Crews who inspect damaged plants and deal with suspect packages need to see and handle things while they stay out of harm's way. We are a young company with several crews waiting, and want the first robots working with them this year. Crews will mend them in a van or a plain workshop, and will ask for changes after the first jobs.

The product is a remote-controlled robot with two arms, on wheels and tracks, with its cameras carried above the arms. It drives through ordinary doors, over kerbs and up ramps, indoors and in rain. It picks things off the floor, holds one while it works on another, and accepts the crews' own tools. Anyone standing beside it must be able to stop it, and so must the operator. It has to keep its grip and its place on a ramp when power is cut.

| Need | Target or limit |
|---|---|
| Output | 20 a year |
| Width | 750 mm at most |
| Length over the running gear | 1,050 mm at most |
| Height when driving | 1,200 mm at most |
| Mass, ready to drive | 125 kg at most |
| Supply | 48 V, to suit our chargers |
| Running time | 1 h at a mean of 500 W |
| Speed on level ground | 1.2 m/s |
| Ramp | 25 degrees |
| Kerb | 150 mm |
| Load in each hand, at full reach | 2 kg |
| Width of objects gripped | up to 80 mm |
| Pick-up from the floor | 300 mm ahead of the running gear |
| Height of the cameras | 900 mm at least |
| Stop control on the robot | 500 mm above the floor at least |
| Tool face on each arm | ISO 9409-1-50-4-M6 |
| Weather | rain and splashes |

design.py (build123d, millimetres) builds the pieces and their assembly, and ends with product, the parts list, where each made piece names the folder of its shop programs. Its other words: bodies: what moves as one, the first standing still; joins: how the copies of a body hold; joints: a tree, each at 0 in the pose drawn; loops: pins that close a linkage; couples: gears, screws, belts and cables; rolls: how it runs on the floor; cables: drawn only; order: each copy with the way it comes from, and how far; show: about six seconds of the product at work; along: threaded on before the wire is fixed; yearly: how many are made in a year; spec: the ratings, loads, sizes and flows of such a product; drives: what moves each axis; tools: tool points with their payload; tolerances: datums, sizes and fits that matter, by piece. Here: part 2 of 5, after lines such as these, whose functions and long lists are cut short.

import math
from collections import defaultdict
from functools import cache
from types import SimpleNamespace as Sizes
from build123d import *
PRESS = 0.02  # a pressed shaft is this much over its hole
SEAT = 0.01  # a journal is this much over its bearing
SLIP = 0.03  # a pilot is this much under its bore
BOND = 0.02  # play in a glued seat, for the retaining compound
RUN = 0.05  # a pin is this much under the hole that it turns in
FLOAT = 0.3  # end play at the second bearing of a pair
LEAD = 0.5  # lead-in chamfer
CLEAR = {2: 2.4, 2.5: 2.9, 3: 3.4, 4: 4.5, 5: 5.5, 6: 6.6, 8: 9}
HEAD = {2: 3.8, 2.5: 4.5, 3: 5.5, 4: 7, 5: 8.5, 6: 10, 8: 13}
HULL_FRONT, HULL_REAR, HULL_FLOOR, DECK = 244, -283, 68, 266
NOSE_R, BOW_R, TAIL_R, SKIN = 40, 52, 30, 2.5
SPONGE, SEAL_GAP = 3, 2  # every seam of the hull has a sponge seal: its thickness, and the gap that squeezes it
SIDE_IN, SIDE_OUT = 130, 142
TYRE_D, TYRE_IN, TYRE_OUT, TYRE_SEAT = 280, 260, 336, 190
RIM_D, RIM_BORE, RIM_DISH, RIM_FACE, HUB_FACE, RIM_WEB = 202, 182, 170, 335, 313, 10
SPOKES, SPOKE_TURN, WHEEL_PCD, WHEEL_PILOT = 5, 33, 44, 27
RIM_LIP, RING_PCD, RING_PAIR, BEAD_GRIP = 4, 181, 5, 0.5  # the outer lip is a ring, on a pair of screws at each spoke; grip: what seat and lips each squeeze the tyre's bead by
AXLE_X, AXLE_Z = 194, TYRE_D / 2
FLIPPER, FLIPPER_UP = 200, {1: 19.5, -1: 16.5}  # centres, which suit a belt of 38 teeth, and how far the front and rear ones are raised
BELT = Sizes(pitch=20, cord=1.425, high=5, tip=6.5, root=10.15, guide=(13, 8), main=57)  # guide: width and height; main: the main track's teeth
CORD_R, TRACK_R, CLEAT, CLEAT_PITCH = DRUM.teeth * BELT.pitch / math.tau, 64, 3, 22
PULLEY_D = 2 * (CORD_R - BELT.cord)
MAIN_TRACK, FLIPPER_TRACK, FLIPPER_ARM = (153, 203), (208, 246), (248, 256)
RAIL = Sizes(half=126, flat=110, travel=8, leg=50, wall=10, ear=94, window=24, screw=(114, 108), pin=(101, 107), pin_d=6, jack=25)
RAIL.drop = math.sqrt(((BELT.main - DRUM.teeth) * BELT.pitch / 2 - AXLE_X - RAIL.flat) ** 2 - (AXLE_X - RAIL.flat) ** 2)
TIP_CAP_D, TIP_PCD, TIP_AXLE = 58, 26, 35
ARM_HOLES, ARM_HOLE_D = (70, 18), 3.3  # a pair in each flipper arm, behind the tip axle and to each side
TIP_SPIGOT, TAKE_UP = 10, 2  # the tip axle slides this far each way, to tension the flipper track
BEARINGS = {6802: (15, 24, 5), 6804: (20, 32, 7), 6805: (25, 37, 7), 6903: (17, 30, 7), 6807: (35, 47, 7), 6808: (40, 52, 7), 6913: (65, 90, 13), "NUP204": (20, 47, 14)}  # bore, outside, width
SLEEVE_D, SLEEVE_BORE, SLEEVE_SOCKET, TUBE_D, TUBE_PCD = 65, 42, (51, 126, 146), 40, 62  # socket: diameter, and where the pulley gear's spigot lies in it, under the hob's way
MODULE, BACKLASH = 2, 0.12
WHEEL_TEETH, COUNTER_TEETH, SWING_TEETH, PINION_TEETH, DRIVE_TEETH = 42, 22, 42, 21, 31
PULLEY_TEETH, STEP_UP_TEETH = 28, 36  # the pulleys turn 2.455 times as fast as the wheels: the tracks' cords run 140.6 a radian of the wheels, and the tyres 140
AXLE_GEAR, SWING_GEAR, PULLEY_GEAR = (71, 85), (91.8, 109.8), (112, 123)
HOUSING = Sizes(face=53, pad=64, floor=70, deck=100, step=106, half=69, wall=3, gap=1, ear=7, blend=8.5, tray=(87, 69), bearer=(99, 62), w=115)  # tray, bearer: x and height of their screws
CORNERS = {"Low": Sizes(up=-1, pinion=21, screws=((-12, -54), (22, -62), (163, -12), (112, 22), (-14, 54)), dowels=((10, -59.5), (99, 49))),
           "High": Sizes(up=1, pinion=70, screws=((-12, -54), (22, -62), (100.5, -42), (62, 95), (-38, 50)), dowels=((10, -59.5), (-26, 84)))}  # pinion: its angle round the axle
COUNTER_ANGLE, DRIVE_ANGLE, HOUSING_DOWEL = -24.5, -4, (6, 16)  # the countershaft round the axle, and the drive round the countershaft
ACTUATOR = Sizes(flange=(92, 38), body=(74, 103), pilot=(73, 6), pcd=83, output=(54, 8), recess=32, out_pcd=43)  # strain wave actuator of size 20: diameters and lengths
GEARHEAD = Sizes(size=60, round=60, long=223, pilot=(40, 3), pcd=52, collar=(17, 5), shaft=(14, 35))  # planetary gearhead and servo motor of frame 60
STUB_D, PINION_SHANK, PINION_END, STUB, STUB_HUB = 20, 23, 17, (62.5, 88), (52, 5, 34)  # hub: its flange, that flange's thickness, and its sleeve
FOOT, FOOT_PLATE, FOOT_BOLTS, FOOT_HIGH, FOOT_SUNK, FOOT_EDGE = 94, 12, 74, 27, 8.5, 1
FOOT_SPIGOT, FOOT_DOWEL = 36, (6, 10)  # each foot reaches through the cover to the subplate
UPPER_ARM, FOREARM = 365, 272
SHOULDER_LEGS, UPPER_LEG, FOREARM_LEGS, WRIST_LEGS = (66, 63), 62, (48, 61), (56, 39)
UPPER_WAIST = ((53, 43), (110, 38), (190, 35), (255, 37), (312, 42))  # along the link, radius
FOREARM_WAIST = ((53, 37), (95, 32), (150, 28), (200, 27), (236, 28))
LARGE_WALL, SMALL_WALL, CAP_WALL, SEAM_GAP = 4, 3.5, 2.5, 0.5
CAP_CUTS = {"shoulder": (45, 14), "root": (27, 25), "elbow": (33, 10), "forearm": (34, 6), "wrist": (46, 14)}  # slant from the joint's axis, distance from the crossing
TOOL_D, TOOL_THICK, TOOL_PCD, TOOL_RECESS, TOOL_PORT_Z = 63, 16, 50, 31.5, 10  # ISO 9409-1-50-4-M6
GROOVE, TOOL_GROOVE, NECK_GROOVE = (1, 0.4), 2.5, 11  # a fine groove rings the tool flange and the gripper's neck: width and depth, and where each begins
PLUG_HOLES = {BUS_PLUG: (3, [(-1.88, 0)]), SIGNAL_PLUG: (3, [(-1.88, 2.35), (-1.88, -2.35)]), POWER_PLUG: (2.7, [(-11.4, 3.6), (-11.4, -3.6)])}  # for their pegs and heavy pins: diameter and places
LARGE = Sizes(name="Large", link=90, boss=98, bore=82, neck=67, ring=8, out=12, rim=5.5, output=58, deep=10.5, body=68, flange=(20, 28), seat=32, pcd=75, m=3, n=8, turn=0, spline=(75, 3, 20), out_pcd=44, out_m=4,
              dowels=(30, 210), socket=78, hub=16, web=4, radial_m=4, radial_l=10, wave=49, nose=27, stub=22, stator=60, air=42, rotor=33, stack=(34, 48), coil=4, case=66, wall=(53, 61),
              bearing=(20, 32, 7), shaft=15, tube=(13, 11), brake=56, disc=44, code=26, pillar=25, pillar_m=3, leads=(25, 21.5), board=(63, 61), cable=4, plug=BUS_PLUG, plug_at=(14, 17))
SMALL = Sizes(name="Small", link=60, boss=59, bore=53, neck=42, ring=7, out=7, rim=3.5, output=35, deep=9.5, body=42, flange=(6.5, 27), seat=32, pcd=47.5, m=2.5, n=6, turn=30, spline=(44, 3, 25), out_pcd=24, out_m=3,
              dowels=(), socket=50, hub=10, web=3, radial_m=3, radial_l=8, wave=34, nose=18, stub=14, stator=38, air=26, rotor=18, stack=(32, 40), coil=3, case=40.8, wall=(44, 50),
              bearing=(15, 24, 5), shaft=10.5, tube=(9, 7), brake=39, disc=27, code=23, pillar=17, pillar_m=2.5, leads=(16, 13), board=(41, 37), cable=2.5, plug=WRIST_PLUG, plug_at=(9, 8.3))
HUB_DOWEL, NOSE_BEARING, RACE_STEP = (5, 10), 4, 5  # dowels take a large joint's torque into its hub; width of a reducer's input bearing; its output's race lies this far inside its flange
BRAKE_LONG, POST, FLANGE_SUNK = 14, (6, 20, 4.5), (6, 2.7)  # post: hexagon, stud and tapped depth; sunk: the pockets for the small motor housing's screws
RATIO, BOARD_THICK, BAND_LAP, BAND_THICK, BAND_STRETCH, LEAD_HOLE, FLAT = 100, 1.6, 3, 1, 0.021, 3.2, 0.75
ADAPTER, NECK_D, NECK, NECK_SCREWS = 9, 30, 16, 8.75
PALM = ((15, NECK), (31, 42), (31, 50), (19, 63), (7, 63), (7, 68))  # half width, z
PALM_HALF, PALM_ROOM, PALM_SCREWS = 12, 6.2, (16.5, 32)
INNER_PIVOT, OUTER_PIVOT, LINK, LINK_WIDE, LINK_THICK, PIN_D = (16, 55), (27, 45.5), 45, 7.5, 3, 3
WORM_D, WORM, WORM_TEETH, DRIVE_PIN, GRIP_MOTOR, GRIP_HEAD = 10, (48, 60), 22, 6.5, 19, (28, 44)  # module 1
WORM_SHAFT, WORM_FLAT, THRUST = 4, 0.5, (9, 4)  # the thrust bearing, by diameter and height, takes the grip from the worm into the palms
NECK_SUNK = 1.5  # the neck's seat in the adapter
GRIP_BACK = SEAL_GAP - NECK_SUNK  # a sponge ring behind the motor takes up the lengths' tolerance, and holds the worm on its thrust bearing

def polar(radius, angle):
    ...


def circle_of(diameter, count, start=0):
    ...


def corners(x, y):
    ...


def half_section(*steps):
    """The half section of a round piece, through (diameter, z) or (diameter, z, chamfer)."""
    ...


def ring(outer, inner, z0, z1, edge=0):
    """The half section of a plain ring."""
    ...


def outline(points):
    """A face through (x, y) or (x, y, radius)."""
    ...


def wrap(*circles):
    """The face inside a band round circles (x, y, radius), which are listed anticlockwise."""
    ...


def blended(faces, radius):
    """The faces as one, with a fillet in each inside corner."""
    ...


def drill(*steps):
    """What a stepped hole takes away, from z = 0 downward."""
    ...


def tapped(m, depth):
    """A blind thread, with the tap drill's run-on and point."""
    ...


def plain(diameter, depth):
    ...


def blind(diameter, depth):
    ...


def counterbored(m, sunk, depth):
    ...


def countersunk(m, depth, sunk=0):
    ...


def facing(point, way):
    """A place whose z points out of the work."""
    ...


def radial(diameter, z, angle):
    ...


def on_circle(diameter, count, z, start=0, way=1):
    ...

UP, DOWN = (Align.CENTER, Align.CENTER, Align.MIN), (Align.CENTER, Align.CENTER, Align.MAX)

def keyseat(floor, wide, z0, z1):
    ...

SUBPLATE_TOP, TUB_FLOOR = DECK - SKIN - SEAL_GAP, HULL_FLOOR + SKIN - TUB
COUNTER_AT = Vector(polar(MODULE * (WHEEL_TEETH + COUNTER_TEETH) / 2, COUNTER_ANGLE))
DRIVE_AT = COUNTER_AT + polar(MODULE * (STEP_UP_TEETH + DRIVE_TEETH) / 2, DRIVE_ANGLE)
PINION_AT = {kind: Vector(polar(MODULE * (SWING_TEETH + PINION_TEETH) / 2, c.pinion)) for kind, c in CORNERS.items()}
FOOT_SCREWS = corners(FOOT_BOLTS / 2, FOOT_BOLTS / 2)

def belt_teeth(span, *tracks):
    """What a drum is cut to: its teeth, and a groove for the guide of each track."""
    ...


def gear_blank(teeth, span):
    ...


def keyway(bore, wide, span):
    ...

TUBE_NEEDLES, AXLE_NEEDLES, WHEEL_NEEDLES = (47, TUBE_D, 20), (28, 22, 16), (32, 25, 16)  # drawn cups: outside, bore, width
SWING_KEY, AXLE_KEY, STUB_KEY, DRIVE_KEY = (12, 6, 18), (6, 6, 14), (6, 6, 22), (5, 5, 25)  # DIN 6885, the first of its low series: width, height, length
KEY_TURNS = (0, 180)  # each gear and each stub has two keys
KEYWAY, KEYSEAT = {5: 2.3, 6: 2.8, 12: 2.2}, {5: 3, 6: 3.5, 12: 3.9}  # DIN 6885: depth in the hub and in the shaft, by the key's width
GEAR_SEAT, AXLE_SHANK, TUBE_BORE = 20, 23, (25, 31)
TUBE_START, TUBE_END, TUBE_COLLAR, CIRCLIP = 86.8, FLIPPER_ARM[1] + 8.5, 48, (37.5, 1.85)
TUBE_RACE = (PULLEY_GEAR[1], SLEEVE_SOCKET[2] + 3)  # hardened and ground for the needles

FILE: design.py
@cache
def make_swing_tube():
    """Swings the flipper arm; the axle runs inside it and the twin pulley round it"""
    seat, groove, shank, (narrow, wide) = FLIPPER_TRACK[1] - 1, SWING_GEAR[0], TUBE_D - SLIP, TUBE_BORE
    near, far, race = AXLE_NEEDLES[0] - PRESS, WHEEL_NEEDLES[0] - 2 * PRESS, TUBE_D - SEAT
    with BuildPart() as tube:
        revolve(half_section((near, TUBE_START, LEAD), (shank, TUBE_START, LEAD), (shank, groove - CIRCLIP[1]), (CIRCLIP[0], groove - CIRCLIP[1]), (CIRCLIP[0], groove), (shank, groove),
                             (shank, TUBE_RACE[0] - 1), (race, TUBE_RACE[0]), (race, seat - 9 - LEAD), (TUBE_D + SEAT, seat - 9), (TUBE_D + SEAT, seat), (44, seat), (44, FLIPPER_ARM[0]),
                             (TUBE_COLLAR - SLIP, FLIPPER_ARM[0], LEAD), (TUBE_COLLAR - SLIP, FLIPPER_ARM[1]), (76, FLIPPER_ARM[1], LEAD), (76, TUBE_END, LEAD), (far, TUBE_END, LEAD),
                             (far, TUBE_END - WHEEL_NEEDLES[2]), (wide, TUBE_END - WHEEL_NEEDLES[2]), (wide, PULLEY_GEAR[0]), (narrow, PULLEY_GEAR[0]),
                             (narrow, TUBE_START + AXLE_NEEDLES[2]), (near, TUBE_START + AXLE_NEEDLES[2])), Axis.Z)
        with BuildSketch(*[Plane(radial(TUBE_D - 2 * KEYSEAT[SWING_KEY[0]], sum(SWING_GEAR) / 2, turn).position, (0, 0, 1), (*polar(1, turn), 0)) for turn in KEY_TURNS]):
            RectangleRounded(SWING_KEY[2] + 5.2, SWING_KEY[0], 2.6)
        extrude(amount=SWING_KEY[1], mode=Mode.SUBTRACT)
        with Locations(on_circle(TUBE_PCD, 6, TUBE_END)):
            add(plain(CLEAR[6], TUBE_END - FLIPPER_ARM[1]), mode=Mode.SUBTRACT)
    return tube.part


ROLLER_W, AXLE_WASHER = HOUSING.floor - BEARINGS["NUP204"][2], (35, CLEAR[6], 2.5)  # the washer also keeps the grease in the roller bearing
AXLE_START, AXLE_FLANGE, GEAR_WASHER = ROLLER_W + 0.3, HUB_FACE - RIM_WEB, (38, 22.2, 1.5)  # this washer lies between the axle gear and the swing tube


@cache
def make_axle():
    gear_seat, near, far, pilot, race = GEAR_SEAT - SEAT, AXLE_NEEDLES[1] - SEAT, WHEEL_NEEDLES[1] - SEAT, WHEEL_PILOT - 3 * RUN, TUBE_START + AXLE_NEEDLES[2] + 2
    with BuildPart() as axle:
        revolve(half_section((0, AXLE_START), (gear_seat, AXLE_START, LEAD), (gear_seat, AXLE_GEAR[1]), (near, AXLE_GEAR[1], 0.3), (near, race), (AXLE_SHANK, race + 2), (AXLE_SHANK, TUBE_END - 19), (far, TUBE_END - 17),
                             (far, TUBE_END + 1), (30, TUBE_END + 1, LEAD), (30, AXLE_FLANGE - 14), (36, AXLE_FLANGE - 10), (60, AXLE_FLANGE - 10, LEAD), (60, AXLE_FLANGE, LEAD),
                             (pilot, AXLE_FLANGE), (pilot, HUB_FACE + 2, 1), (0, HUB_FACE + 2)), Axis.Z)
        add([Rot(0, 0, turn) * keyseat(GEAR_SEAT / 2 - KEYSEAT[AXLE_KEY[0]], AXLE_KEY[0], AXLE_GEAR[0] - AXLE_KEY[0] / 2, AXLE_GEAR[1] + AXLE_KEY[0] / 2) for turn in KEY_TURNS], mode=Mode.SUBTRACT)
        with Locations(facing((0, 0, AXLE_START), (0, 0, -1))):
            add(tapped(6, 13), mode=Mode.SUBTRACT)
        with Locations(on_circle(WHEEL_PCD, SPOKES, AXLE_FLANGE)):
            add(plain(6, 14), mode=Mode.SUBTRACT)
    return axle.part


def pinion_shaft(start, *gears):
    """Its outer end runs in the side plate. start: the steps of its inner end. Each gear is its teeth and its span"""
    last, journal, shoulder, end = gears[-1][1][1], PINION_END + SEAT, PINION_END + 3, SIDE_IN + BEARINGS[6903][2]
    with BuildPart() as shaft:
        revolve(half_section(*start, (PINION_SHANK, start[-1][1]), (PINION_SHANK, last), (shoulder, last), (shoulder, SIDE_IN), (journal, SIDE_IN), (journal, end, LEAD), (0, end)), Axis.Z)
        for teeth, span in gears:
            add(gear_blank(teeth, span))
    return shaft.part


COUNTER_W, COUNTER_HOLES = HOUSING.floor - BEARINGS[6903][2], (44, 6, 14)  # where its inner bearing begins; the lightening holes' circle, count and diameter


@cache
def make_countershaft():
    journal, shoulder = PINION_END + SEAT, PINION_END + 3
    with BuildPart() as shaft:
        add(pinion_shaft([(0, COUNTER_W), (journal, COUNTER_W, LEAD), (journal, HOUSING.floor), (shoulder, HOUSING.floor), (shoulder, AXLE_GEAR[0])], (COUNTER_TEETH, AXLE_GEAR), (STEP_UP_TEETH, PULLEY_GEAR)))
        with Locations(on_circle(*COUNTER_HOLES[:2], PULLEY_GEAR[1])):
            add(plain(COUNTER_HOLES[2], PULLEY_GEAR[1] - PULLEY_GEAR[0]), mode=Mode.SUBTRACT)
    return shaft.part


@cache
def make_flipper_pinion():
    """Its stub has two keys, and reaches into the hub on an actuator"""
    stub, (wide, _, long), middle = STUB_D - SLIP, STUB_KEY, sum(STUB) / 2
    with BuildPart() as shaft:
        add(pinion_shaft([(0, STUB[0]), (stub, STUB[0], LEAD), (stub, STUB[1])], (PINION_TEETH, SWING_GEAR)))
        add([Rot(0, 0, turn) * keyseat(STUB_D / 2 - KEYSEAT[wide], wide, middle - long / 2, middle + long / 2) for turn in KEY_TURNS], mode=Mode.SUBTRACT)
    return shaft.part


OUTPUT_W = HOUSING.face + ACTUATOR.output[1]


@cache
def make_pinion_hub():
    """Bolts to an actuator's output, in whose recess it centres"""
    (flange, thick, sleeve), spigot, span = STUB_HUB, ACTUATOR.recess - SLIP, (OUTPUT_W - 1.5, STUB[1] - 0.5)
    with BuildPart() as hub:
        revolve(half_section((STUB_D, span[0], LEAD), (spigot, span[0], 0.3), (spigot, OUTPUT_W), (flange, OUTPUT_W, 0.3), (flange, OUTPUT_W + thick, 0.3), (sleeve, OUTPUT_W + thick), (sleeve, span[1], LEAD),
                             (STUB_D, span[1], LEAD)), Axis.Z)
        add([Rot(0, 0, turn) * keyway(STUB_D, STUB_KEY[0], span) for turn in KEY_TURNS], mode=Mode.SUBTRACT)
        with Locations(on_circle(ACTUATOR.out_pcd, 6, OUTPUT_W + thick)):
            add(plain(CLEAR[4], thick), mode=Mode.SUBTRACT)
    return hub.part


DRIVE_HUB = (HOUSING.deck + GEARHEAD.collar[1], SIDE_IN + BEARINGS[6805][2])


@cache
def make_drive_pinion():
    """Is keyed on the gearhead's shaft. Its hub runs in the side plate, which spares the gearhead two thirds of the tooth load"""
    (start, end), bore, journal = DRIVE_HUB, GEARHEAD.shaft[0] + SLIP, BEARINGS[6805][0] + SEAT
    with BuildPart() as pinion:
        add(gear_blank(DRIVE_TEETH, PULLEY_GEAR))
        revolve(half_section((0, start), (28, start, LEAD), (28, SIDE_IN), (journal, SIDE_IN), (journal, end, LEAD), (0, end)), Axis.Z)
        add(drill((bore + 1, end), (bore, end - LEAD), (bore, start + LEAD), (bore + 1, start)), mode=Mode.SUBTRACT)
        add(keyway(GEARHEAD.shaft[0], DRIVE_KEY[0], DRIVE_HUB), mode=Mode.SUBTRACT)
    return pinion.part


def actuator_screws(kind):
    """They straddle the line to the axle."""
    return [PINION_AT[kind] + p for p in circle_of(ACTUATOR.pcd, 6, CORNERS[kind].pinion + 30)]


GEARHEAD_SCREWS = circle_of(GEARHEAD.pcd, 4, 45)


@cache
def make_gear_housing(kind):
    """One piece from the side plate to the inner bearings, so that the wheel's overhang bears on a closed box; it also keeps the grease at the gears"""
    c, h, low = CORNERS[kind], HOUSING, kind == "Low"
    room = lambda teeth: MODULE * (teeth / 2 + 1) + h.gap
    counter, pinion, drive = [tuple(at)[:2] for at in (COUNTER_AT, PINION_AT[kind], DRIVE_AT)]
    nose, flange, lobe, drive_lobe = HULL_FRONT - SKIN - AXLE_X - 0.3, ACTUATOR.flange[0] / 2, h.half + counter[1], h.half + drive[1]  # the front ones back the nose cover
    round_gears = lambda axle_r, counter_r, pinion_r: wrap((0, 0, axle_r), (*counter, counter_r), (*pinion, pinion_r))
    centres = [Vector(p) for p in ((0, 0), counter, pinion, drive)[:3 + low]]
    root = lambda at: tuple(Vector(at) + (min(centres, key=lambda p: (p - at).length) - at).normalized() * 3 * h.ear)[:2]
    lug = lambda x, y: outline([(x - 40, y - math.copysign(30, y)), (x + h.ear, y - math.copysign(30, y), 3), (x + h.ear, y, 3), (x - 40, y)])
    ears = [wrap((*at, h.ear), (*root(at), 2 * h.ear)) for at in (*c.screws[2:], c.dowels[1])]
    ears += [wrap((*c.screws[0], h.ear), (*c.screws[1], h.ear), (0, 0, 4 * h.ear)), lug(h.bearer[0], -c.up * h.bearer[1]), wrap((*counter, lobe), (*drive, drive_lobe)) if low else lug(*h.tray)]
    seat, roller = BEARINGS[6903][1] + BOND, BEARINGS["NUP204"][1] + BOND
    with BuildPart() as housing:
        extrude(Pos(0, 0, h.face) * round_gears(roller / 2 + 5, seat / 2 + 4, flange), h.pad - h.face)
        extrude(Pos(0, 0, h.pad) * round_gears(nose, room(COUNTER_TEETH) + 2 * h.wall, flange), h.deck - h.pad)
        extrude(Pos(0, 0, h.deck) * blended([round_gears(nose, lobe, flange), *ears], h.blend), SIDE_IN - h.deck, (0, 0, 1))
        axle_room = room(WHEEL_TEETH) - 0.3
        extrude(Pos(0, 0, h.floor) * round_gears(axle_room, room(COUNTER_TEETH) + h.wall, flange - h.wall), SIDE_IN - h.floor, mode=Mode.SUBTRACT)
        extrude(Pos(0, 0, h.step) * round_gears(axle_room, room(STEP_UP_TEETH), flange - h.wall), SIDE_IN - h.step, mode=Mode.SUBTRACT)
        with Locations((0, 0, h.floor)):
            add(drill((roller + 1, 0), (roller, -LEAD), (roller, ROLLER_W - h.floor), (AXLE_WASHER[0] + 1, ROLLER_W - h.floor), (AXLE_WASHER[0] + 1, h.face - h.floor)), mode=Mode.SUBTRACT)
        with Locations((*counter, h.floor)):
            add(drill((seat + 1, 0), (seat, -LEAD), (seat, COUNTER_W - h.floor), (seat - 5, COUNTER_W - h.floor), (seat - 5, COUNTER_W - h.floor - 1)), mode=Mode.SUBTRACT)
        with Locations(facing((*pinion, h.face), (0, 0, -1))):
            (pilot, deep), way = ACTUATOR.pilot, ACTUATOR.output[0] + 2
            add(drill((pilot + 1, 0), (pilot, -LEAD), (pilot, -deep - 0.5), (way, -deep - 0.5), (way, h.face - h.floor)), mode=Mode.SUBTRACT)
        with Locations([facing((p.X, p.Y, h.face), (0, 0, -1)) for p in actuator_screws(kind)]):
            add(tapped(5, 8.5), mode=Mode.SUBTRACT)
        if low:
            with Locations((*drive, SIDE_IN)):
                add([plain(2 * room(DRIVE_TEETH), SIDE_IN - h.step), plain(GEARHEAD.pilot[0], SIDE_IN - h.deck)], mode=Mode.SUBTRACT)
                with Locations(GEARHEAD_SCREWS):
                    add(plain(CLEAR[5], SIDE_IN - h.deck), mode=Mode.SUBTRACT)
        with Locations([(*at, SIDE_IN) for at in c.screws]):
            add(plain(CLEAR[6], SIDE_IN - h.deck), mode=Mode.SUBTRACT)
        with Locations([(*at, SIDE_IN) for at in c.dowels]):
            add(blind(HOUSING_DOWEL[0], 10), mode=Mode.SUBTRACT)
        for (x, high), way, m in ((h.tray, c.up, 4), (h.bearer, -c.up, 5)):
            with Locations(facing((x, way * high, h.w), (0, way, 0))):
                add(tapped(m, 8.5), mode=Mode.SUBTRACT)
    return housing.part


@cache
def make_actuator():
    """Reducer, crossed roller bearing, motor, brake and absolute encoder in one stepped case"""
    a, face = ACTUATOR, HOUSING.face
    pilot, bore, back, tail = a.pilot[0] - SLIP, a.output[0] + 0.6, face - a.flange[1], face - a.body[1]
    with BuildPart() as case:
        revolve(half_section((0, tail), (a.body[0], tail, 1), (a.body[0], back), (a.flange[0], back, LEAD), (a.flange[0], face, LEAD), (pilot, face), (pilot, face + a.pilot[1], LEAD), (bore, face + a.pilot[1]),
                             (bore, face - 4.3), (0, face - 4.3)), Axis.Z)
        with Locations(on_circle(a.pcd, 6, face, 30)):
            add(plain(CLEAR[5], a.flange[1]), mode=Mode.SUBTRACT)
    return case.part


@cache
def make_actuator_output():
    a, back = ACTUATOR, HOUSING.face - 4
    with BuildPart() as output:
        revolve(half_section((0, back), (a.output[0], back), (a.output[0], OUTPUT_W, LEAD), (a.recess, OUTPUT_W, 0.3), (a.recess, OUTPUT_W - 2), (0, OUTPUT_W - 2)), Axis.Z)
        with Locations(on_circle(a.out_pcd, 6, OUTPUT_W)):
            add(plain(4, 9), mode=Mode.SUBTRACT)
    return output.part


@cache
def make_gear_motor():
    """A round planetary gearhead, on a square servo motor with its brake and encoder"""
    g, face = GEARHEAD, HOUSING.deck
    with BuildPart() as case:
        with Locations((0, 0, face - g.round)):
            Box(g.size, g.size, g.long - g.round, align=DOWN)
        chamfer(case.edges().filter_by(Axis.Z), 6)
        pilot, bore = g.pilot[0] - SLIP, g.collar[0] + 0.6
        revolve(half_section((0, face - g.round), (g.size, face - g.round), (g.size, face, LEAD), (pilot, face), (pilot, face + g.pilot[1], LEAD), (bore, face + g.pilot[1]), (bore, face - 20.3), (0, face - 20.3)), Axis.Z)
        with Locations([(x, y, face) for x, y in GEARHEAD_SCREWS]):
            add(plain(5, 8), mode=Mode.SUBTRACT)
    return case.part


DRIVE_KEY_SPAN = (DRIVE_HUB[0] + 2.5, DRIVE_HUB[0] + 2.5 + DRIVE_KEY[2])


@cache
def make_gear_motor_output():
    g, face, wide = GEARHEAD, HOUSING.deck, DRIVE_KEY[0]
    with BuildPart() as output:
        revolve(half_section((0, face - 20), (g.collar[0], face - 20), (g.collar[0], DRIVE_HUB[0]), (g.shaft[0], DRIVE_HUB[0]), (g.shaft[0], face + g.shaft[1], LEAD), (0, face + g.shaft[1])), Axis.Z)
        add(keyseat(g.shaft[0] / 2 - KEYSEAT[wide], wide, *DRIVE_KEY_SPAN), mode=Mode.SUBTRACT)
    return output.part


@cache
def make_circlip(groove, wide):
    """DIN 471, by its groove."""
    with BuildPart() as clip:
        with BuildSketch():
            with Locations((-1, 0)):
                Circle(0.6 * groove)
            Circle(groove / 2, mode=Mode.SUBTRACT)
            Rectangle(groove, 3, align=(Align.MIN, Align.CENTER), mode=Mode.SUBTRACT)
        extrude(amount=wide - 0.1)
    return clip.part


@cache
def make_flipper_arm():
    z0, z1 = FLIPPER_ARM
    with BuildPart() as arm:
        with BuildSketch(Plane.XY.offset(z0)) as shape:
            Circle(44)
            with Locations((FLIPPER, 0)):
                Circle(33)
            Rectangle(FLIPPER, 66, align=(Align.MIN, Align.CENTER))
            fillet([v for v in shape.vertices() if 0 < v.X < 44 and abs(v.Y) > 1], 30)
        extrude(amount=z1 - z0)
        with Locations((0, 0, z1)):
            add(plain(TUBE_COLLAR, z1 - z0), mode=Mode.SUBTRACT)
            with Locations(circle_of(TUBE_PCD, 6)):
                add(plain(6, z1 - z0), mode=Mode.SUBTRACT)
            with Locations([(FLIPPER - ARM_HOLES[0], way * ARM_HOLES[1]) for way in (1, -1)]):
                add(plain(ARM_HOLE_D, z1 - z0), mode=Mode.SUBTRACT)
        with BuildSketch(Plane.XY.offset(z0)), Locations((FLIPPER, 0)):
            SlotCenterToCenter(2 * TAKE_UP, TIP_SPIGOT)
            with Locations(circle_of(TIP_PCD, 6)):
                SlotCenterToCenter(2 * TAKE_UP, CLEAR[4])
        extrude(amount=z1 - z0, mode=Mode.SUBTRACT)
    return arm.part


TIP_CAP, TIP_START = 3, FLIPPER_TRACK[0] - 0.5 - FLOAT


@cache
def make_tip_axle():
    start, seat, end = TIP_START, FLIPPER_TRACK[1] - 0.5, FLIPPER_ARM[0]
    with BuildPart() as axle:
        revolve(half_section((0, start), (TIP_AXLE + SEAT, start, LEAD), (TIP_AXLE + SEAT, seat), (39, seat), (39, end, 0.3), (TIP_SPIGOT - 2 * RUN, end), (TIP_SPIGOT - 2 * RUN, end + 5, LEAD), (0, end + 5)), Axis.Z)
        with Locations(on_circle(TIP_PCD, 6, end) + on_circle(TIP_PCD, 6, start, way=-1)):
            add(tapped(4, 10.5), mode=Mode.SUBTRACT)
    return axle.part


@cache
def make_tip_cap():
    with BuildPart() as cap:
        revolve(half_section((0, 0), (39, 0), (40, 0.5), (TIP_CAP_D, 0.5, 0.3), (TIP_CAP_D, TIP_CAP, 0.8), (0, TIP_CAP)), Axis.Z)
        with Locations(on_circle(TIP_PCD, 6, TIP_CAP)):
            add(countersunk(4, TIP_CAP), mode=Mode.SUBTRACT)
        Hole(6 / 2)
    return cap.part


@cache
def make_tip_pulley():
    (z0, z1), seat = FLIPPER_TRACK, 47 - PRESS
    with BuildPart() as pulley:
        add(belt_teeth(FLIPPER_TRACK, FLIPPER_TRACK))
        add(drill((seat + 1, z1), (seat, z1 - LEAD), (seat, z1 - 7.5), (43, z1 - 7.5), (43, z0 + 6.5), (seat, z0 + 6.5), (seat, z0 + LEAD), (seat + 1, z0)), mode=Mode.SUBTRACT)
        with BuildSketch(Plane.XY.offset(z0)):
            with PolarLocations(35.5, 6):
                SlotOverall(28, 14, rotation=90)
        extrude(amount=z1 - z0, mode=Mode.SUBTRACT)
    return pulley.part


MAIN_PATH, FLIPPER_PATH = ((AXLE_X, 0), (-AXLE_X, 0), (-RAIL.flat, -RAIL.drop), (RAIL.flat, -RAIL.drop)), ((FLIPPER, 0), (0, 0))  # the centres of a track's bends


@cache
def make_track(path, wide, phase, groove):
    """A corded timing belt with a guide inside and cleats outside. phase: where a tooth stands on the first pulley."""
    inner, length = PULLEY_D / 2, math.tau * CORD_R + sum(math.dist(path[k - 1], centre) for k, centre in enumerate(path))

    def along(s):
        s, angle = s % length, 0
        for a, b in zip(path, (*path[1:], path[0])):
            run = Vector(b) - Vector(a)
            normal = (math.degrees(math.atan2(run.Y, run.X)) - 90) % 360
            arc = CORD_R * math.radians(normal - angle)
            if s < arc + run.length:
                return Location(Vector(a) + run.normalized() * max(s - arc, 0), angle + math.degrees(min(s, arc) / CORD_R))
            s, angle = s - arc - run.length, normal
        return Location(path[0], angle + math.degrees(s / CORD_R))

    spaced = lambda pitch: [along(CORD_R * math.radians(phase) + k * length / round(length / pitch)) for k in range(round(length / pitch))]
    loop = lambda radius: wrap(*[(*centre, radius) for centre in path])
    flank, (root, high) = (BELT.root - BELT.tip) / 2 / BELT.high, BELT.guide
    with BuildPart() as track:
        with BuildSketch():
            add(loop(TRACK_R))
            add(loop(inner), mode=Mode.SUBTRACT)
            with Locations([at * Pos(TRACK_R - CLEAT, 0) for at in spaced(CLEAT_PITCH)]):
                Polygon((0, -groove / 2), (CLEAT + 1, -groove / 2 - 1.5), (CLEAT + 1, groove / 2 + 1.5), (0, groove / 2), align=None, mode=Mode.SUBTRACT)
            with Locations([at * Pos(inner, 0) for at in spaced(BELT.pitch)]):
                Polygon((-BELT.high, -BELT.tip / 2), (1, -BELT.root / 2 - flank), (1, BELT.root / 2 + flank), (-BELT.high, BELT.tip / 2), align=None)
        extrude(amount=wide / 2, both=True)
        with BuildSketch():  # the guide, drawn with its flanks square
            add(loop(inner + 0.5))
            add(loop(inner - high), mode=Mode.SUBTRACT)
        extrude(amount=root / 2, both=True)
    return track.part


RING_SCREWS = [p for way in (1, -1) for p in circle_of(RING_PCD, SPOKES, way * RING_PAIR)]
RING_W = RIM_FACE - RIM_LIP

@cache
def make_rim():
    hub_back, inner_lip = HUB_FACE - RIM_WEB, TYRE_IN + 1
    with BuildPart() as rim:
        revolve(half_section((WHEEL_PILOT, hub_back, LEAD), (RIM_BORE, hub_back, 3), (RIM_BORE, inner_lip, 1), (RIM_D - 2, inner_lip, 1), (RIM_D - 2, inner_lip + RIM_LIP), (TYRE_SEAT, inner_lip + RIM_LIP),
                             (TYRE_SEAT, RING_W, 1), (RIM_DISH, RING_W), (130, RIM_FACE - 8), (60, HUB_FACE), (WHEEL_PILOT, HUB_FACE)), Axis.Z)
        with BuildSketch(Plane.XY.offset(hub_back)):
            with PolarLocations(0, SPOKES, 180 / SPOKES):  # windows between the spokes
                add(outline([(23, 0, 7), (*polar(83, -23.5), 10), (*polar(84, -8), 60), (*polar(84, 8), 60), (*polar(83, 23.5), 10)]))
            with PolarLocations(0, SPOKES):  # the split in each spoke
                add(outline([(30, -2.6, 2.55), (80, -9, 7), (80, 9, 7), (30, 2.6, 2.55)]))
        extrude(amount=RIM_FACE - hub_back, mode=Mode.SUBTRACT)
        with Locations(on_circle(WHEEL_PCD, SPOKES, HUB_FACE)):
            add(counterbored(6, 4, RIM_WEB), mode=Mode.SUBTRACT)
        with Locations([(x, y, RING_W) for x, y in RING_SCREWS]):
            add(tapped(4, 9.5), mode=Mode.SUBTRACT)
    return rim.part


@cache
def make_rim_ring():
    """The rim's outer lip. The tyre is pushed on its seat first, and this ring then clamps its beads."""
    with BuildPart() as lip:
        with BuildSketch(Plane.XY.offset(RING_W)):
            Circle(RIM_D / 2)
            Circle(RIM_DISH / 2, mode=Mode.SUBTRACT)
        extrude(amount=RIM_LIP)
        with Locations([(x, y, RIM_FACE) for x, y in RING_SCREWS]):
            add(countersunk(4, RIM_LIP), mode=Mode.SUBTRACT)
    return lip.part


@cache
def make_tyre():
    seat, lip, tread, middle = TYRE_SEAT / 2 - BEAD_GRIP, RIM_D / 2 + 0.2, TYRE_D / 2, (TYRE_IN + TYRE_OUT) / 2
    inner, outer = TYRE_IN + 1 + RIM_LIP - BEAD_GRIP, RING_W + BEAD_GRIP
    with BuildPart() as tyre:
        with BuildSketch(Plane.XZ):
            add(outline([(seat, inner), (lip, inner), (lip, TYRE_IN + 1), (lip + 8, TYRE_IN, 25), (tread, TYRE_IN + 5, 23), (tread, TYRE_OUT - 3, 21), (lip + 8, TYRE_OUT, 25),
                         (lip, TYRE_OUT - 1), (lip, outer), (seat, outer)]))
            with Locations([(tread, middle + k * 15) for k in (-1, 0, 1)]):
                Rectangle(6, 2.5, mode=Mode.SUBTRACT)
        revolve(axis=Axis.Z)
    return tyre.part


# ---- Joint cartridge, in two sizes. The seam is z = 0 and the cartridge lies below it
JOINTS = {"Large": LARGE, "Small": SMALL}
PILLAR_ANGLES = (0, 120, 240)


def board_z(j):
    """The driver board's front face."""
    return -(j.wall[1] + BRAKE_LONG + POST[0])


def bearing_z(j):
    return -(j.wall[0] + j.bearing[2])


def flange_screws(j, z, turn=0):
    return on_circle(j.pcd, j.n, z, j.turn + turn)


def reducer_screws(j, z):
    return on_circle(j.spline[0], j.n, z)


def hub_dowels(j, z):
    return [Pos(*polar(j.out_pcd / 2, angle), z) for angle in j.dowels]


def lead_spots(j):
    """Where the leads of the motor and of the brake come to the board."""
    return polar(j.leads[0], 285), polar(j.leads[1], 150)


@cache
def make_reducer_housing(size):
    """Circular spline, outer race of the crossed roller bearing, and flange."""
    j = JOINTS[size]
    (top, foot), base, race = j.flange, j.out - j.deep - FLOAT, j.output - RACE_STEP + 0.6
    with BuildPart() as case:
        revolve(half_section((race, j.rim), (j.body, j.rim, LEAD), (j.body, -top), (j.bore - SLIP, -top, 0.3), (j.bore - SLIP, -foot, 0.3), (j.stator - SLIP, -foot),
                             (j.stator - SLIP, -foot - 1.5, 0.3), (j.wave + 0.6, -foot - 1.5), (j.wave + 0.6, base), (race, base)), Axis.Z)
        with Locations(reducer_screws(j, j.rim)):
            add(counterbored(j.spline[1], j.rim + top, j.rim + foot), mode=Mode.SUBTRACT)
    return case.part


@cache
def make_reducer_output(size):
    j = JOINTS[size]
    base = j.out - j.deep
    with BuildPart() as output:
        revolve(ring(j.output, j.tube[0], j.rim + SEAM_GAP, j.out, LEAD), Axis.Z)
        revolve(ring(j.output - RACE_STEP, j.tube[0], base, j.out - 1), Axis.Z)
        revolve(ring(j.nose + 2 * RUN, 0, base, base + NOSE_BEARING), Axis.Z, mode=Mode.SUBTRACT)
        for place in hub_dowels(j, j.out):
            add(place * plain(HUB_DOWEL[0], HUB_DOWEL[1] - j.web), mode=Mode.SUBTRACT)
        with Locations(on_circle(j.out_pcd, 6, j.out)):
            add(plain(j.out_m, 2 * j.out_m + 1), mode=Mode.SUBTRACT)
    return output.part


@cache
def make_wave_generator(size):
    """Its nose carries the input bearing, which runs in the output and is the rotor's front bearing."""
    j = JOINTS[size]
    nose, top, foot = j.out - j.deep - FLOAT, 7 - j.flange[1], -j.flange[1] - 0.5
    with BuildPart() as wave:
        revolve(half_section((j.shaft, nose + NOSE_BEARING), (j.nose, nose + NOSE_BEARING, 0.3), (j.nose, nose, 0.3), (j.stub, nose), (j.stub, top), (j.wave, top, 0.3), (j.wave, foot, 0.3),
                             (j.stub, foot), (j.stub, foot - 8, 0.3), (j.shaft, foot - 8)), Axis.Z)
    return wave.part


@cache
def make_motor_housing(size):
    j = JOINTS[size]
    front, (wall, rear), seat = -j.flange[1], j.wall, j.bearing[1] + BOND
    with BuildPart() as housing:
        revolve(half_section((j.stator, front, LEAD), (j.bore - 0.1, front, 0.3), (j.bore - 0.1, -j.seat, LEAD), (j.case, -j.seat), (j.case, -rear, LEAD), (j.bearing[1] - 3, -rear), (j.bearing[1] - 3, bearing_z(j)),
                             (seat, bearing_z(j)), (seat, -wall, 0.3), (j.stator - 2, -wall), (j.stator - 2, -j.stack[1]), (j.stator, -j.stack[1])), Axis.Z)
        with Locations(flange_screws(j, front)):
            add(plain(CLEAR[j.m], j.seat + front), mode=Mode.SUBTRACT)
        if j is SMALL:  # it is screwed into its link first, and the reducer then to it
            with Locations(flange_screws(j, front)):
                add(plain(*FLANGE_SUNK), mode=Mode.SUBTRACT)
            with Locations(reducer_screws(j, front)):
                add(plain(j.spline[1], j.seat + front), mode=Mode.SUBTRACT)
        with Locations(on_circle(2 * j.pillar, 3, -wall)):
            add(plain(j.pillar_m, rear - wall), mode=Mode.SUBTRACT)
        with Locations((*lead_spots(j)[0], -wall)):  # way for the motor's leads
            add(plain(LEAD_HOLE, rear - wall), mode=Mode.SUBTRACT)
    return housing.part


@cache
def make_stator(size):
    j = JOINTS[size]
    a, b = -j.stack[0], -j.stack[1]
    outer, inner = j.stator - 3, j.air + 1.5
    with BuildPart() as stator:
        revolve(half_section((j.air, a), (inner, a), (inner, a + j.coil, 0.8), (outer, a + j.coil, 0.8), (outer, a), (j.stator - RUN, a), (j.stator - RUN, b, 0.3), (outer, b),
                             (outer, b - j.coil, 0.8), (inner, b - j.coil, 0.8), (inner, b), (j.air, b)), Axis.Z)
    return stator.part


@cache
def make_rotor(size):
    j = JOINTS[size]
    with BuildPart() as rotor:
        revolve(ring(j.air - 1, j.rotor, -j.stack[1] - 1, 1 - j.stack[0], 0.3), Axis.Z)
    return rotor.part


@cache
def make_rotor_shaft(size):
    j = JOINTS[size]
    front, journal, seat = -j.flange[1] - 0.5, j.bearing[0], j.rotor - RUN
    shoulder, end, socket = journal + 2, board_z(j) + 3.5, j.stub - PRESS - SEAT
    with BuildPart() as shaft:
        revolve(half_section((socket, front, 0.3), (j.rotor + 3, front, 0.3), (j.rotor + 3, 1 - j.stack[0]), (seat, 1 - j.stack[0]), (seat, -j.stack[1] - 2, 0.2), (shoulder, -j.stack[1] - 2), (shoulder, -j.wall[0]),
                             (journal + SEAT, -j.wall[0]), (journal + SEAT, end, 0.3), (j.shaft, end), (j.shaft, front - 8.5), (socket, front - 8.5)), Axis.Z)
        with Locations([(way * (journal / 2 - FLAT + 2), 0, -j.wall[1]) for way in (1, -1)]):  # flats for the brake disc
            Box(4, journal, -end, align=DOWN, mode=Mode.SUBTRACT)
    return shaft.part


@cache
def make_cable_tube(size):
    """Lines the cable's way through the reducer. It turns with the output, and brings its angle back to the second encoder."""
    j = JOINTS[size]
    (outer, inner), shoulder, end = j.tube, j.out - j.deep + NOSE_BEARING, board_z(j) + 1.3
    with BuildPart() as tube:
        revolve(half_section((inner, j.out, 0.4), (outer - SLIP, j.out, 0.3), (outer - SLIP, shoulder), (outer + 0.6, shoulder), (outer + 0.6, end + 1.8), (outer - SLIP, end + 1.8),
                             (outer - SLIP, end, 0.2), (inner, end, 0.4)), Axis.Z)
    return tube.part


@cache
def make_brake(size):
    """End plate, room for the disc, armature and coil. The studs of the board's posts pass through its rim, and so do the motor's leads."""
    j = JOINTS[size]
    face, bore = -j.wall[1], j.bearing[0] + 1
    with BuildPart() as brake:
        revolve(ring(j.brake, bore, face - BRAKE_LONG, face, 0.3), Axis.Z)
        revolve(ring(j.disc + 1, 0, face - 3.6, face - 1.4), Axis.Z, mode=Mode.SUBTRACT)
        with Locations(on_circle(2 * j.pillar, 3, face)):
            add(plain(CLEAR[j.pillar_m], BRAKE_LONG), mode=Mode.SUBTRACT)
        with Locations((*lead_spots(j)[0], face)):
            add(plain(LEAD_HOLE, BRAKE_LONG), mode=Mode.SUBTRACT)
    return brake.part


@cache
def make_brake_disc(size):
    j = JOINTS[size]
    with BuildPart() as disc:
        with BuildSketch() as bore:
            Circle((j.bearing[0] + RUN) / 2)
            Rectangle(j.bearing[0] - 2 * FLAT + RUN, j.brake, mode=Mode.INTERSECT)
        revolve(ring(j.disc, 0, -j.wall[1] - 3.5, -j.wall[1] - 1.5), Axis.Z)
        extrude(bore.sketch, amount=board_z(j), mode=Mode.SUBTRACT)
    return disc.part


@cache
def make_motor_encoder_ring(size):
    """A reflective code wheel, which has no field to upset the output's magnet inside it."""
    j = JOINTS[size]
    end, journal = board_z(j) + 3.5, j.bearing[0]
    with BuildPart() as wheel:
        revolve(half_section((journal + RUN, end + 2), (j.code, end + 2), (j.code, end - 1.8), (journal - 1, end - 1.8), (journal - 1, end), (journal + RUN, end)), Axis.Z)
    return wheel.part


@cache
def make_output_encoder_ring(size):
    j = JOINTS[size]
    with BuildPart() as magnet:
        revolve(ring(j.bearing[0] - 1.8, j.tube[0], board_z(j) + 1.3, board_z(j) + 3.1), Axis.Z)
    return magnet.part


@cache
def make_driver_board(size):
    """Two flats clear the walls of the link."""
    j = JOINTS[size]
    with BuildPart() as board:
        with BuildSketch():
            Circle(j.board[0] / 2)
            Rectangle(j.link, j.board[1], mode=Mode.INTERSECT)
            Circle(j.tube[1] / 2, mode=Mode.SUBTRACT)
            with PolarLocations(j.pillar, 3):
                Circle((j.pillar_m + 0.2) / 2, mode=Mode.SUBTRACT)
            if j.plug in PLUG_HOLES:
                with Locations((j.plug_at[0], -j.plug_at[1])), Locations(PLUG_HOLES[j.plug][1]):
                    Circle(PLUG_HOLES[j.plug][0] / 2, mode=Mode.SUBTRACT)
        extrude(amount=BOARD_THICK)
    return board.part


@cache
def make_plug(size):
    """A keyed socket. Only the socket is soldered; its plug is drawn as one with it"""
    with BuildPart() as plug:
        Box(*size, align=UP)
        with Locations((size[0] / 2, size[1] / 2, 0)):
            Box(1.6, 1.6, size[2], rotation=(0, 0, 45), align=UP, mode=Mode.SUBTRACT)
    return plug.part


def radial_z(j):
    return j.rim + 3.5


def radial_places(j, diameter):
    return [radial(diameter, radial_z(j), 30 + 60 * k) for k in range(6)]


def over_reducer(j, bore):
    """The steps by which a piece centres on a reducer's output, and clears its housing down to the seam."""
    pilot, roof = j.output + SLIP, j.rim + SEAM_GAP
    return (bore, j.out), (pilot, j.out), (pilot, roof, 0.3), (j.body + 1, roof), (j.body + 1, SEAM_GAP)


@cache
def make_output_hub(size):
    j = JOINTS[size]
    seat, bore = j.socket - SLIP, j.tube[0] + 3
    with BuildPart() as hub:
        revolve(half_section(*over_reducer(j, bore), (seat, SEAM_GAP, LEAD), (seat, j.hub, LEAD), (bore, j.hub, LEAD)), Axis.Z)
        with Locations(on_circle(j.out_pcd, 6, j.hub)):
            add(plain(CLEAR[j.out_m], j.web), mode=Mode.SUBTRACT)
        for place in hub_dowels(j, j.hub):
            add(place * plain(HUB_DOWEL[0] + RUN, j.web), mode=Mode.SUBTRACT)
        with Locations(radial_places(j, j.socket)):
            add(tapped(j.radial_m, 1.5 * j.radial_m + 0.6), mode=Mode.SUBTRACT)
    return hub.part


def band_end(j):
    return radial_z(j) + j.radial_m + 2


@cache
def make_sealing_band(size):
    """Is stretched over the radial screws; its greased lip wipes the link before."""
    j = JOINTS[size]
    seat = j.link - 2 * BAND_THICK
    bore, outer = round(seat * (1 - BAND_STRETCH), 1), j.link + 0.6
    with BuildPart() as band:
        revolve(half_section((bore, band_end(j) - 0.2), (outer, band_end(j) - 0.2), (outer, 0.3 - BAND_LAP), (seat - 0.4, 0.3 - BAND_LAP), (seat - 0.4, SEAM_GAP), (bore, SEAM_GAP)), Axis.Z)
    return band.part


# ---- Arm links. Each is drawn flat in XY: its tube along x, the legs of its joints along +y.
def bend_skin(leg, tube, inside, outside):
    """The skin that turns from a leg along +y into a tube along +x, lofted through ellipses that fan about the inner fillet."""
    pivot = Vector(leg + inside, tube + inside)
    outer = outline([(-leg, pivot.Y), (-leg, -tube, outside), (pivot.X, -tube), (pivot.X, pivot.Y)]).outer_wire()
    outer = Wire([e for e in outer.edges() if all((v.center() - pivot).length > 1e-3 for v in e.vertices())])
    backward = (outer @ 0).X > 0
    sections = []
    for k in range(17):
        u = k / 16
        a, b = pivot - Vector(polar(inside, 90 * u)), outer @ (1 - u if backward else u)
        across = (a - b).normalized()
        high = leg + (tube - leg) * u * u * (3 - 2 * u)
        ellipse = Edge.make_circle(1).transform_geometry(Matrix([[(a - b).length / 2, 0, 0, 0], [0, high, 0, 0], [0, 0, 1, 0]]))
        sections.append(Wire(Location(Plane((a + b) / 2, across, across.cross(Vector(0, 0, 1)))) * ellipse))
    return Solid.make_loft(sections).faces().filter_by(GeomType.PLANE, reverse=True)[0]


def leg_skin(radius, y0, y1):
    return Face.revolve(Edge.make_line((radius, y0), (radius, y1)), 360, Axis.Y)


def closed(*skins):
    """One solid from skins that meet edge to edge; both ends are shut."""
    shell = Shell(skins)
    rims = [e for e in shell.edges() if e.is_closed and sum(e.is_same(other) for f in shell.faces() for other in f.edges()) == 1]
    return Solid(Shell([*shell.faces(), *[Face(Wire(e)) for e in rims]])).fix()


@cache
def elbow_body(radius, legs, fillet_r, wall=0):
    """A shoulder or wrist: two like legs at a right angle. With wall: the room inside."""
    r, reach = radius - wall, radius + fillet_r
    return closed(leg_skin(r, reach, legs[0]), bend_skin(r, r, fillet_r + wall, r + 1), Face.revolve(Edge.make_line((reach, r), (legs[1] - SEAM_GAP, r)), 360, Axis.X))


@cache
def long_body(waist, length, radii, legs, rounds, walls=(0, 0)):
    """An upper arm or forearm: a waisted tube that turns into a leg at each end. With walls: the room inside."""
    rows = [(x, r - walls[0] - (walls[1] - walls[0]) * k / (len(waist) - 1)) for k, (x, r) in enumerate(waist)]
    skins = [Face.revolve(Edge.make_spline([Vector(p) for p in rows], [Vector(1, 0), Vector(1, 0)]), 360, Axis.X)]
    for place, (x, tube), radius, leg, round_r, wall in zip((Pos(), Pos(length) * Rot(0, 180, 0)), (rows[0], (length - rows[-1][0], rows[-1][1])), radii, legs, rounds, walls):
        inside = x - radius + wall
        skins += [place * bend_skin(radius - wall, tube, inside, round_r - wall), place * leg_skin(radius - wall, tube + inside, leg)]
    return closed(*skins)


def link_end(origin, inward, way):
    """A joint's frame in a link: z along way, and x into the link."""
    return Location(Plane(origin, inward, way))


def cap_plane(cut, x=0, way=1):
    slant, distance = CAP_CUTS[cut]
    normal = Vector(-way * math.sin(math.radians(slant)), -math.cos(math.radians(slant)))
    return Plane(Vector(x, 0) + normal * distance, (0, 0, 1), normal)


def beyond(plane):
    return Location(plane) * Solid.make_box(130, 170, 60, Plane((-65, -85, 0)))


# body and wall; the ends that hold a cartridge, with their caps; the ends that slide over a hub
LINKS = {
    "Shoulder": Sizes(body=lambda inset=0: elbow_body(LARGE.link / 2, SHOULDER_LEGS, 8, inset), wall=LARGE_WALL,
                      hosts=[(LARGE, link_end((0, SHOULDER_LEGS[0], 0), (1, 0, 0), (0, 1, 0)), cap_plane("shoulder"))],
                      sockets=[(LARGE, link_end((SHOULDER_LEGS[1], 0, 0), (0, 1, 0), (-1, 0, 0)))]),
    "Upper arm": Sizes(body=lambda inset=0: long_body(UPPER_WAIST, UPPER_ARM, (LARGE.link / 2,) * 2, (UPPER_LEG,) * 2, (38, 46), (inset, inset)), wall=LARGE_WALL,
                       hosts=[(LARGE, link_end((0, UPPER_LEG, 0), (1, 0, 0), (0, 1, 0)), cap_plane("root")),
                              (LARGE, link_end((UPPER_ARM, UPPER_LEG, 0), (-1, 0, 0), (0, 1, 0)), cap_plane("elbow", UPPER_ARM, -1))], sockets=[]),
    "Forearm": Sizes(body=lambda inset=0: long_body(FOREARM_WAIST, FOREARM, (LARGE.link / 2, SMALL.link / 2), (FOREARM_LEGS[0] - SEAM_GAP, FOREARM_LEGS[1]), (58, 30), (inset, inset)), wall=SMALL_WALL,
                     hosts=[(SMALL, link_end((FOREARM, FOREARM_LEGS[1], 0), (-1, 0, 0), (0, 1, 0)), cap_plane("forearm", FOREARM, -1))],
                     sockets=[(LARGE, link_end((0, FOREARM_LEGS[0], 0), (1, 0, 0), (0, -1, 0)))]),
    "Wrist": Sizes(body=lambda inset=0: elbow_body(SMALL.link / 2, WRIST_LEGS, 6, inset), wall=SMALL_WALL,
                   hosts=[(SMALL, link_end((0, WRIST_LEGS[0], 0), (1, 0, 0), (0, 1, 0)), cap_plane("wrist"))],
                   sockets=[(SMALL, link_end((WRIST_LEGS[1], 0, 0), (0, 1, 0), (-1, 0, 0)))]),
}
SOCKET_LEDGE, RADIAL_SUNK, BAND_SLOT = 4, 0.25, 3.25  # slot: where a band runs into the fillet of a bend


def radial_screws(j):
    return radial_places(j, j.link - 2 * BAND_THICK - 2 * RADIAL_SUNK)


def host_blank(j):
    """The metal that is cast round a cartridge."""
    return Solid.revolve(ring(j.boss, j.neck - 1, -j.seat - j.ring, 1), 360, Axis.Z)


def socket_blank(j):
    return Solid.revolve(ring(j.link + 10, j.socket - 7, -1, j.hub + SOCKET_LEDGE), 360, Axis.Z)


def host_cuts(j):
    """What is bored, turned and tapped where a link holds a cartridge."""
    return [drill((j.bore + 1, 1), (j.bore + 1, 0), (j.bore, -LEAD), (j.bore, -j.seat), (j.neck, -j.seat), (j.neck, -j.seat - j.ring - 0.5)),
            Solid.revolve(ring(j.link + 4, j.link - 2 * BAND_THICK, -BAND_LAP, 1), 360, Axis.Z), *[at * plain(j.m, j.ring + 0.5) for at in flange_screws(j, -j.seat)]]


def socket_cuts(j):
    """The same where a link slides over an output hub."""
    return [drill((j.socket - 6, j.hub + SOCKET_LEDGE + 0.5), (j.socket - 6, j.hub), (j.socket, j.hub), (j.socket, SEAM_GAP + LEAD), (j.socket + 1, SEAM_GAP), (j.socket + 1, -1)),
            Solid.revolve(ring(j.link + 2 * (BAND_SLOT - BAND_THICK), j.link - 2 * BAND_THICK, -1, band_end(j)), 360, Axis.Z),
            *[at * Pos(0, 0, RADIAL_SUNK) * countersunk(j.radial_m, (j.link - j.socket) / 2, RADIAL_SUNK) for at in radial_screws(j)]]


@cache
def make_link(name):
    link = LINKS[name]
    with BuildPart() as room:
        add(link.body(link.wall))
        add([*[end * host_blank(j) for j, end, _ in link.hosts], *[end * socket_blank(j) for j, end in link.sockets]], mode=Mode.SUBTRACT)
    with BuildPart() as casting:
        add(link.body())
        add(room.part, mode=Mode.SUBTRACT)
        for j, end, cap in link.hosts:
            add(beyond(cap), mode=Mode.SUBTRACT)
            add([end * cut for cut in host_cuts(j)], mode=Mode.SUBTRACT)
        for j, end in link.sockets:
            add([end * cut for cut in socket_cuts(j)], mode=Mode.SUBTRACT)
    return casting.part


CAP_SEAT, THIRD_POST = 4.5, 10  # plastic under a cap's screw; the post under the elbow cap's third screw


def cap_posts(j, three):
    """Where a cap bears on its cartridge."""
    rear = board_z(j) - BOARD_THICK
    return [(*polar(j.pillar, angle), rear - (THIRD_POST if angle == 0 else 0)) for angle in PILLAR_ANGLES[0 if three else 1:]]


@cache
def make_cap(name, which=0, three=False):
    """The dome over a driver board, cut from its link's skin. Its posts set how far it squeezes its gasket."""
    link = LINKS[name]
    j, end, plane = link.hosts[which]
    posts = [end * facing(p, (0, 0, -1)) for p in cap_posts(j, three)]
    with BuildPart() as cap:
        add(link.body() & beyond(plane.offset(SEAL_GAP)))
        add(link.body(CAP_WALL), mode=Mode.SUBTRACT)
        for post in posts:
            add((post * Solid.make_cylinder(HEAD[j.pillar_m] / 2 + 1.5, 50)) & link.body(CAP_WALL / 2))
            add(post * Pos(0, 0, 50) * drill((HEAD[j.pillar_m] + 0.7, 0), (HEAD[j.pillar_m] + 0.7, CAP_SEAT - 50), (CLEAR[j.pillar_m], CAP_SEAT - 50), (CLEAR[j.pillar_m], -50)), mode=Mode.SUBTRACT)
    return cap.part


@cache
def make_cap_gasket(name, which=0):
    """Is stuck on a link's rim, and follows the cap's; drawn flat"""
    link = LINKS[name]
    rim = link.hosts[which][2].offset(SEAL_GAP)
    cut = lambda inset: rim.to_local_coords(link.body(inset) & Face.make_rect(130, 170, rim)).face()
    with BuildPart() as gasket:
        extrude(cut(0), SPONGE, (0, 0, 1))
        extrude(cut(CAP_WALL), SPONGE, (0, 0, 1), mode=Mode.SUBTRACT)
    return gasket.part


FOOT_END = link_end((0, 0, FOOT_HIGH), (1, 0, 0), (0, 0, -1))


@cache
def make_arm_foot():
    """Stands on the subplate, located by a spigot and a dowel; the deck gasket hugs it."""
    sole = SUBPLATE_TOP - DECK
    with BuildPart() as foot:
        with BuildSketch(Plane.XY.offset(sole)):
            RectangleRounded(FOOT, FOOT, 5)
        extrude(amount=FOOT_PLATE - sole)
        chamfer(foot.faces().sort_by(Axis.Z)[-1].edges(), FOOT_EDGE)
        with BuildSketch(Plane.XY.offset(sole)):
            Circle((FOOT_SPIGOT - RUN) / 2)
        extrude(amount=-3)
        chamfer(foot.faces().sort_by(Axis.Z)[0].edges(), LEAD)
        with Locations((0, 0, FOOT_PLATE)):
            Cylinder(LARGE.link / 2, FOOT_HIGH - SEAM_GAP - FOOT_PLATE, align=UP)
        add([FOOT_END * cut for cut in socket_cuts(LARGE)[1:]], mode=Mode.SUBTRACT)
        with Locations((0, 0, FOOT_HIGH - SEAM_GAP)):
            floor = SEAM_GAP - LARGE.hub
            add(drill((LARGE.socket + 1, 0), (LARGE.socket, -LEAD), (LARGE.socket, floor), (64, floor), (64, floor - 7), (30, floor - 7), (30, -2 * FOOT_HIGH)), mode=Mode.SUBTRACT)
        with Locations([(x, y, FOOT_PLATE) for x, y in FOOT_SCREWS]):
            add(counterbored(8, FOOT_SUNK, FOOT_PLATE - sole), mode=Mode.SUBTRACT)
        with Locations(facing((FOOT_BOLTS / 2, 0, sole), (0, 0, -1))):
            add(blind(FOOT_DOWEL[0] + RUN, 5.5), mode=Mode.SUBTRACT)
    return foot.part


BUTTON_D, TOOL_SOCKET_D, PORT_DEEP, PORT_WAY = 9, 8, 10, (3.5, 2)  # way: the hole for a port's leads, and how far it lies off the port's axis
BUTTON_AT, TOOL_SOCKET_AT = radial(TOOL_D, TOOL_PORT_Z, 90), radial(TOOL_D, TOOL_PORT_Z, 180)


def grooved(diameter, z):
    floor, end = diameter - 2 * GROOVE[1], z + GROOVE[0]
    return (diameter, z), (floor, z), (floor, end), (diameter, end)


@cache
def make_tool_flange():
    j = SMALL
    lip, bore = j.link - 2 * BAND_THICK + 0.6, j.tube[0] + 3
    with BuildPart() as flange:
        revolve(half_section(*over_reducer(j, bore), (lip, SEAM_GAP), (lip, -2), (TOOL_D, -2, 0.8), *grooved(TOOL_D, TOOL_GROOVE), (TOOL_D, TOOL_THICK, LEAD), (TOOL_RECESS, TOOL_THICK, LEAD),
                             (TOOL_RECESS, j.hub), (bore, j.hub, LEAD)), Axis.Z)
        with Locations(on_circle(j.out_pcd, 6, j.hub)):
            add(countersunk(j.out_m, j.web), mode=Mode.SUBTRACT)
        with Locations(on_circle(TOOL_PCD, 4, TOOL_THICK, 45)):
            add(tapped(6, 10.5), mode=Mode.SUBTRACT)
        with Locations((TOOL_PCD / 2, 0, TOOL_THICK)):
            add(blind(6, 7), mode=Mode.SUBTRACT)
        for at, diameter in ((BUTTON_AT, BUTTON_D), (TOOL_SOCKET_AT, TOOL_SOCKET_D)):
            add([at * blind(diameter, PORT_DEEP + 1), Pos(0, 0, PORT_WAY[1]) * at * plain(PORT_WAY[0], (TOOL_D - TOOL_RECESS) / 2 + 0.8)], mode=Mode.SUBTRACT)
    return flange.part


@cache
def make_port(diameter, rise):
    """A button or socket that is potted in a radial hole."""
    with BuildPart() as port:
        revolve(half_section((0, -PORT_DEEP), (diameter - RUN, -PORT_DEEP, 0.3), (diameter - RUN, rise, 0.4), (diameter - 2.5, rise), (diameter - 2.5, rise - 0.8), (0, rise - 0.8)), Axis.Z)
    return port.part


# ---- Gripper
NECK_SPOTS = corners(NECK_SCREWS, NECK_SCREWS)
MOTOR_BORE = GRIP_MOTOR + 1


@cache
def make_adapter():
    """Mates with ISO 9409-1-50-4-M6."""
    with BuildPart() as adapter:
        revolve(half_section((14, -ADAPTER - 3), (TOOL_RECESS - SLIP, -ADAPTER - 3, LEAD), (TOOL_RECESS - SLIP, -ADAPTER), (TOOL_D, -ADAPTER, LEAD), (TOOL_D, 0, 0.3), (NECK_D, 0, 0.3), (NECK_D, -NECK_SUNK), (14, -NECK_SUNK)), Axis.Z)
        with Locations(on_circle(TOOL_PCD, 4, 0, 45)):
            add(counterbored(6, 6, ADAPTER), mode=Mode.SUBTRACT)
        with Locations([facing((x, y, -ADAPTER - 3), (0, 0, -1)) for x, y in NECK_SPOTS]):
            add(counterbored(2.5, 4, ADAPTER + 3), mode=Mode.SUBTRACT)
        with Locations(facing((TOOL_PCD / 2, 0, -ADAPTER), (0, 0, -1))):
            add(blind(6, 5), mode=Mode.SUBTRACT)
    return adapter.part


@cache
def make_neck():
    with BuildPart() as neck:
        revolve(half_section((MOTOR_BORE, -NECK_SUNK), (NECK_D - SLIP, -NECK_SUNK, 0.3), *grooved(NECK_D - SLIP, NECK_GROOVE), (NECK_D - SLIP, NECK, 0.3), (MOTOR_BORE, NECK)), Axis.Z)
        with Locations([(x, y, NECK) for x, y in NECK_SPOTS]):
            add(plain(2.7, NECK + NECK_SUNK), mode=Mode.SUBTRACT)
    return neck.part


PIVOTS = [(way * x, z) for x, z in (INNER_PIVOT, OUTER_PIVOT) for way in (1, -1)]


@cache
def make_palm():
    """Half the gripper's body, drawn with the gripper's z along y. It meets its twin on z = 0."""
    right = [(x, z, 2) if 0 < k != 4 else (x, z, 1.6) if k else (x, z) for k, (x, z) in enumerate(PALM)]
    half, room, bridge = GRIP_MOTOR / 2, GRIP_HEAD[1], WORM[1] + THRUST[1]
    with BuildPart() as palm:
        with BuildSketch():
            add(outline(right + [(-p[0], *p[1:]) for p in right[::-1]]))
        extrude(amount=-PALM_HALF)
        with BuildSketch():  # room for the wheels and links, up to the bridge that the thrust bearing stands on
            add(outline([(-40, 38), (-20, 38, 3), (-13, room - 4, 3), (13, room - 4, 3), (20, 38, 3), (40, 38), (40, bridge), (-40, bridge)]))
        extrude(amount=-PALM_ROOM, mode=Mode.SUBTRACT)
        with BuildSketch():  # the gear motor's bed
            with Locations((0, (GRIP_HEAD[0] + room) / 2)):
                RectangleRounded(GRIP_MOTOR + 3 * RUN, room - GRIP_HEAD[0] + 4, 2.05)
            with Locations((0, NECK)):
                Rectangle(12.4, 2 * (GRIP_HEAD[0] - NECK))
        extrude(amount=-half, mode=Mode.SUBTRACT)
        with Locations([(x, z, -PALM_ROOM) for x, z in PIVOTS]):
            add(plain(PIN_D + RUN, PALM_HALF - PALM_ROOM), mode=Mode.SUBTRACT)
        with Locations((PALM_SCREWS[0], PALM_SCREWS[1], -PALM_HALF)), Locations(Rot(180, 0, 0)):
            add(counterbored(3, 4, PALM_HALF), mode=Mode.SUBTRACT)
        with Locations((-PALM_SCREWS[0], PALM_SCREWS[1], 0)):
            add(tapped(3, 9.2), mode=Mode.SUBTRACT)
        with Locations([facing((x, NECK, -NECK_SCREWS), (0, -1, 0)) for x in (NECK_SCREWS, -NECK_SCREWS)]):
            add(tapped(2.5, 6.8), mode=Mode.SUBTRACT)
    return palm.part


@cache
def make_grip_motor():
    """A brushless motor with its driver, on a square planetary gearhead."""
    with BuildPart() as motor:
        revolve(half_section((0, GRIP_BACK), (GRIP_MOTOR, GRIP_BACK, LEAD), (GRIP_MOTOR, NECK), (12, NECK), (12, GRIP_HEAD[0]), (0, GRIP_HEAD[0])), Axis.Z)
        with Locations((0, 0, GRIP_HEAD[0])):
            Box(GRIP_MOTOR, GRIP_MOTOR, GRIP_HEAD[1] - GRIP_HEAD[0], align=UP)
        with Locations((0, 0, GRIP_HEAD[1])):
            add(plain(WORM_SHAFT + 2 * RUN, 8), mode=Mode.SUBTRACT)
    return motor.part


def flatted(play):
    """The section of the gear motor's shaft."""
    with BuildSketch() as section:
        Circle(WORM_SHAFT / 2 + play)
        with Locations((WORM_SHAFT / 2 - WORM_FLAT + play, 0)):
            Rectangle(WORM_SHAFT, WORM_SHAFT, align=(Align.MIN, Align.CENTER), mode=Mode.SUBTRACT)
    return section.sketch


@cache
def make_grip_shaft():
    start = GRIP_HEAD[1] - 7.8
    with BuildPart() as shaft:
        revolve(ring(WORM_SHAFT, 0, start, WORM[0], 0.2), Axis.Z)
        extrude(Pos(0, 0, start + 1) * flatted(0), WORM[1] + THRUST[1] - 0.5 - start - 1)
    return shaft.part


WORM_TIP, WORM_ROOT, WORM_PLAY = WORM_D / 2 + 1, WORM_D / 2 - 1.25, 0.08


def worm_gap(radius):
    """Half the width of the worm's groove."""
    return math.pi / 4 + WORM_PLAY + (radius - WORM_D / 2) * math.tan(math.radians(20))


@cache
def make_worm():
    """Module 1, one start, right hand, hardened and ground; it is sold with its two wheels"""
    lead, tip, root, width = math.pi, WORM_TIP, WORM_ROOT, worm_gap
    groove = Face(Wire.make_polygon([(root, 0, -width(root)), (tip + 0.3, 0, -width(tip + 0.3)), (tip + 0.3, 0, width(tip + 0.3)), (root, 0, width(root))]))
    turn = Solid.sweep(groove, Wire(Edge.make_helix(lead, lead, WORM_D / 2)), is_frenet=True)
    with BuildPart() as worm:
        revolve(ring(2 * tip, 0, *WORM), Axis.Z)
        extrude(flatted(BOND), WORM[1], mode=Mode.SUBTRACT)
        for k in range(-4, 3):
            add(Pos(0, 0, INNER_PIVOT[1] + k * lead) * turn, mode=Mode.SUBTRACT)
    return worm.part


WORM_HELIX, QUARTER_TOOTH = math.degrees(math.atan(1 / WORM_D)), 90 / WORM_TEETH
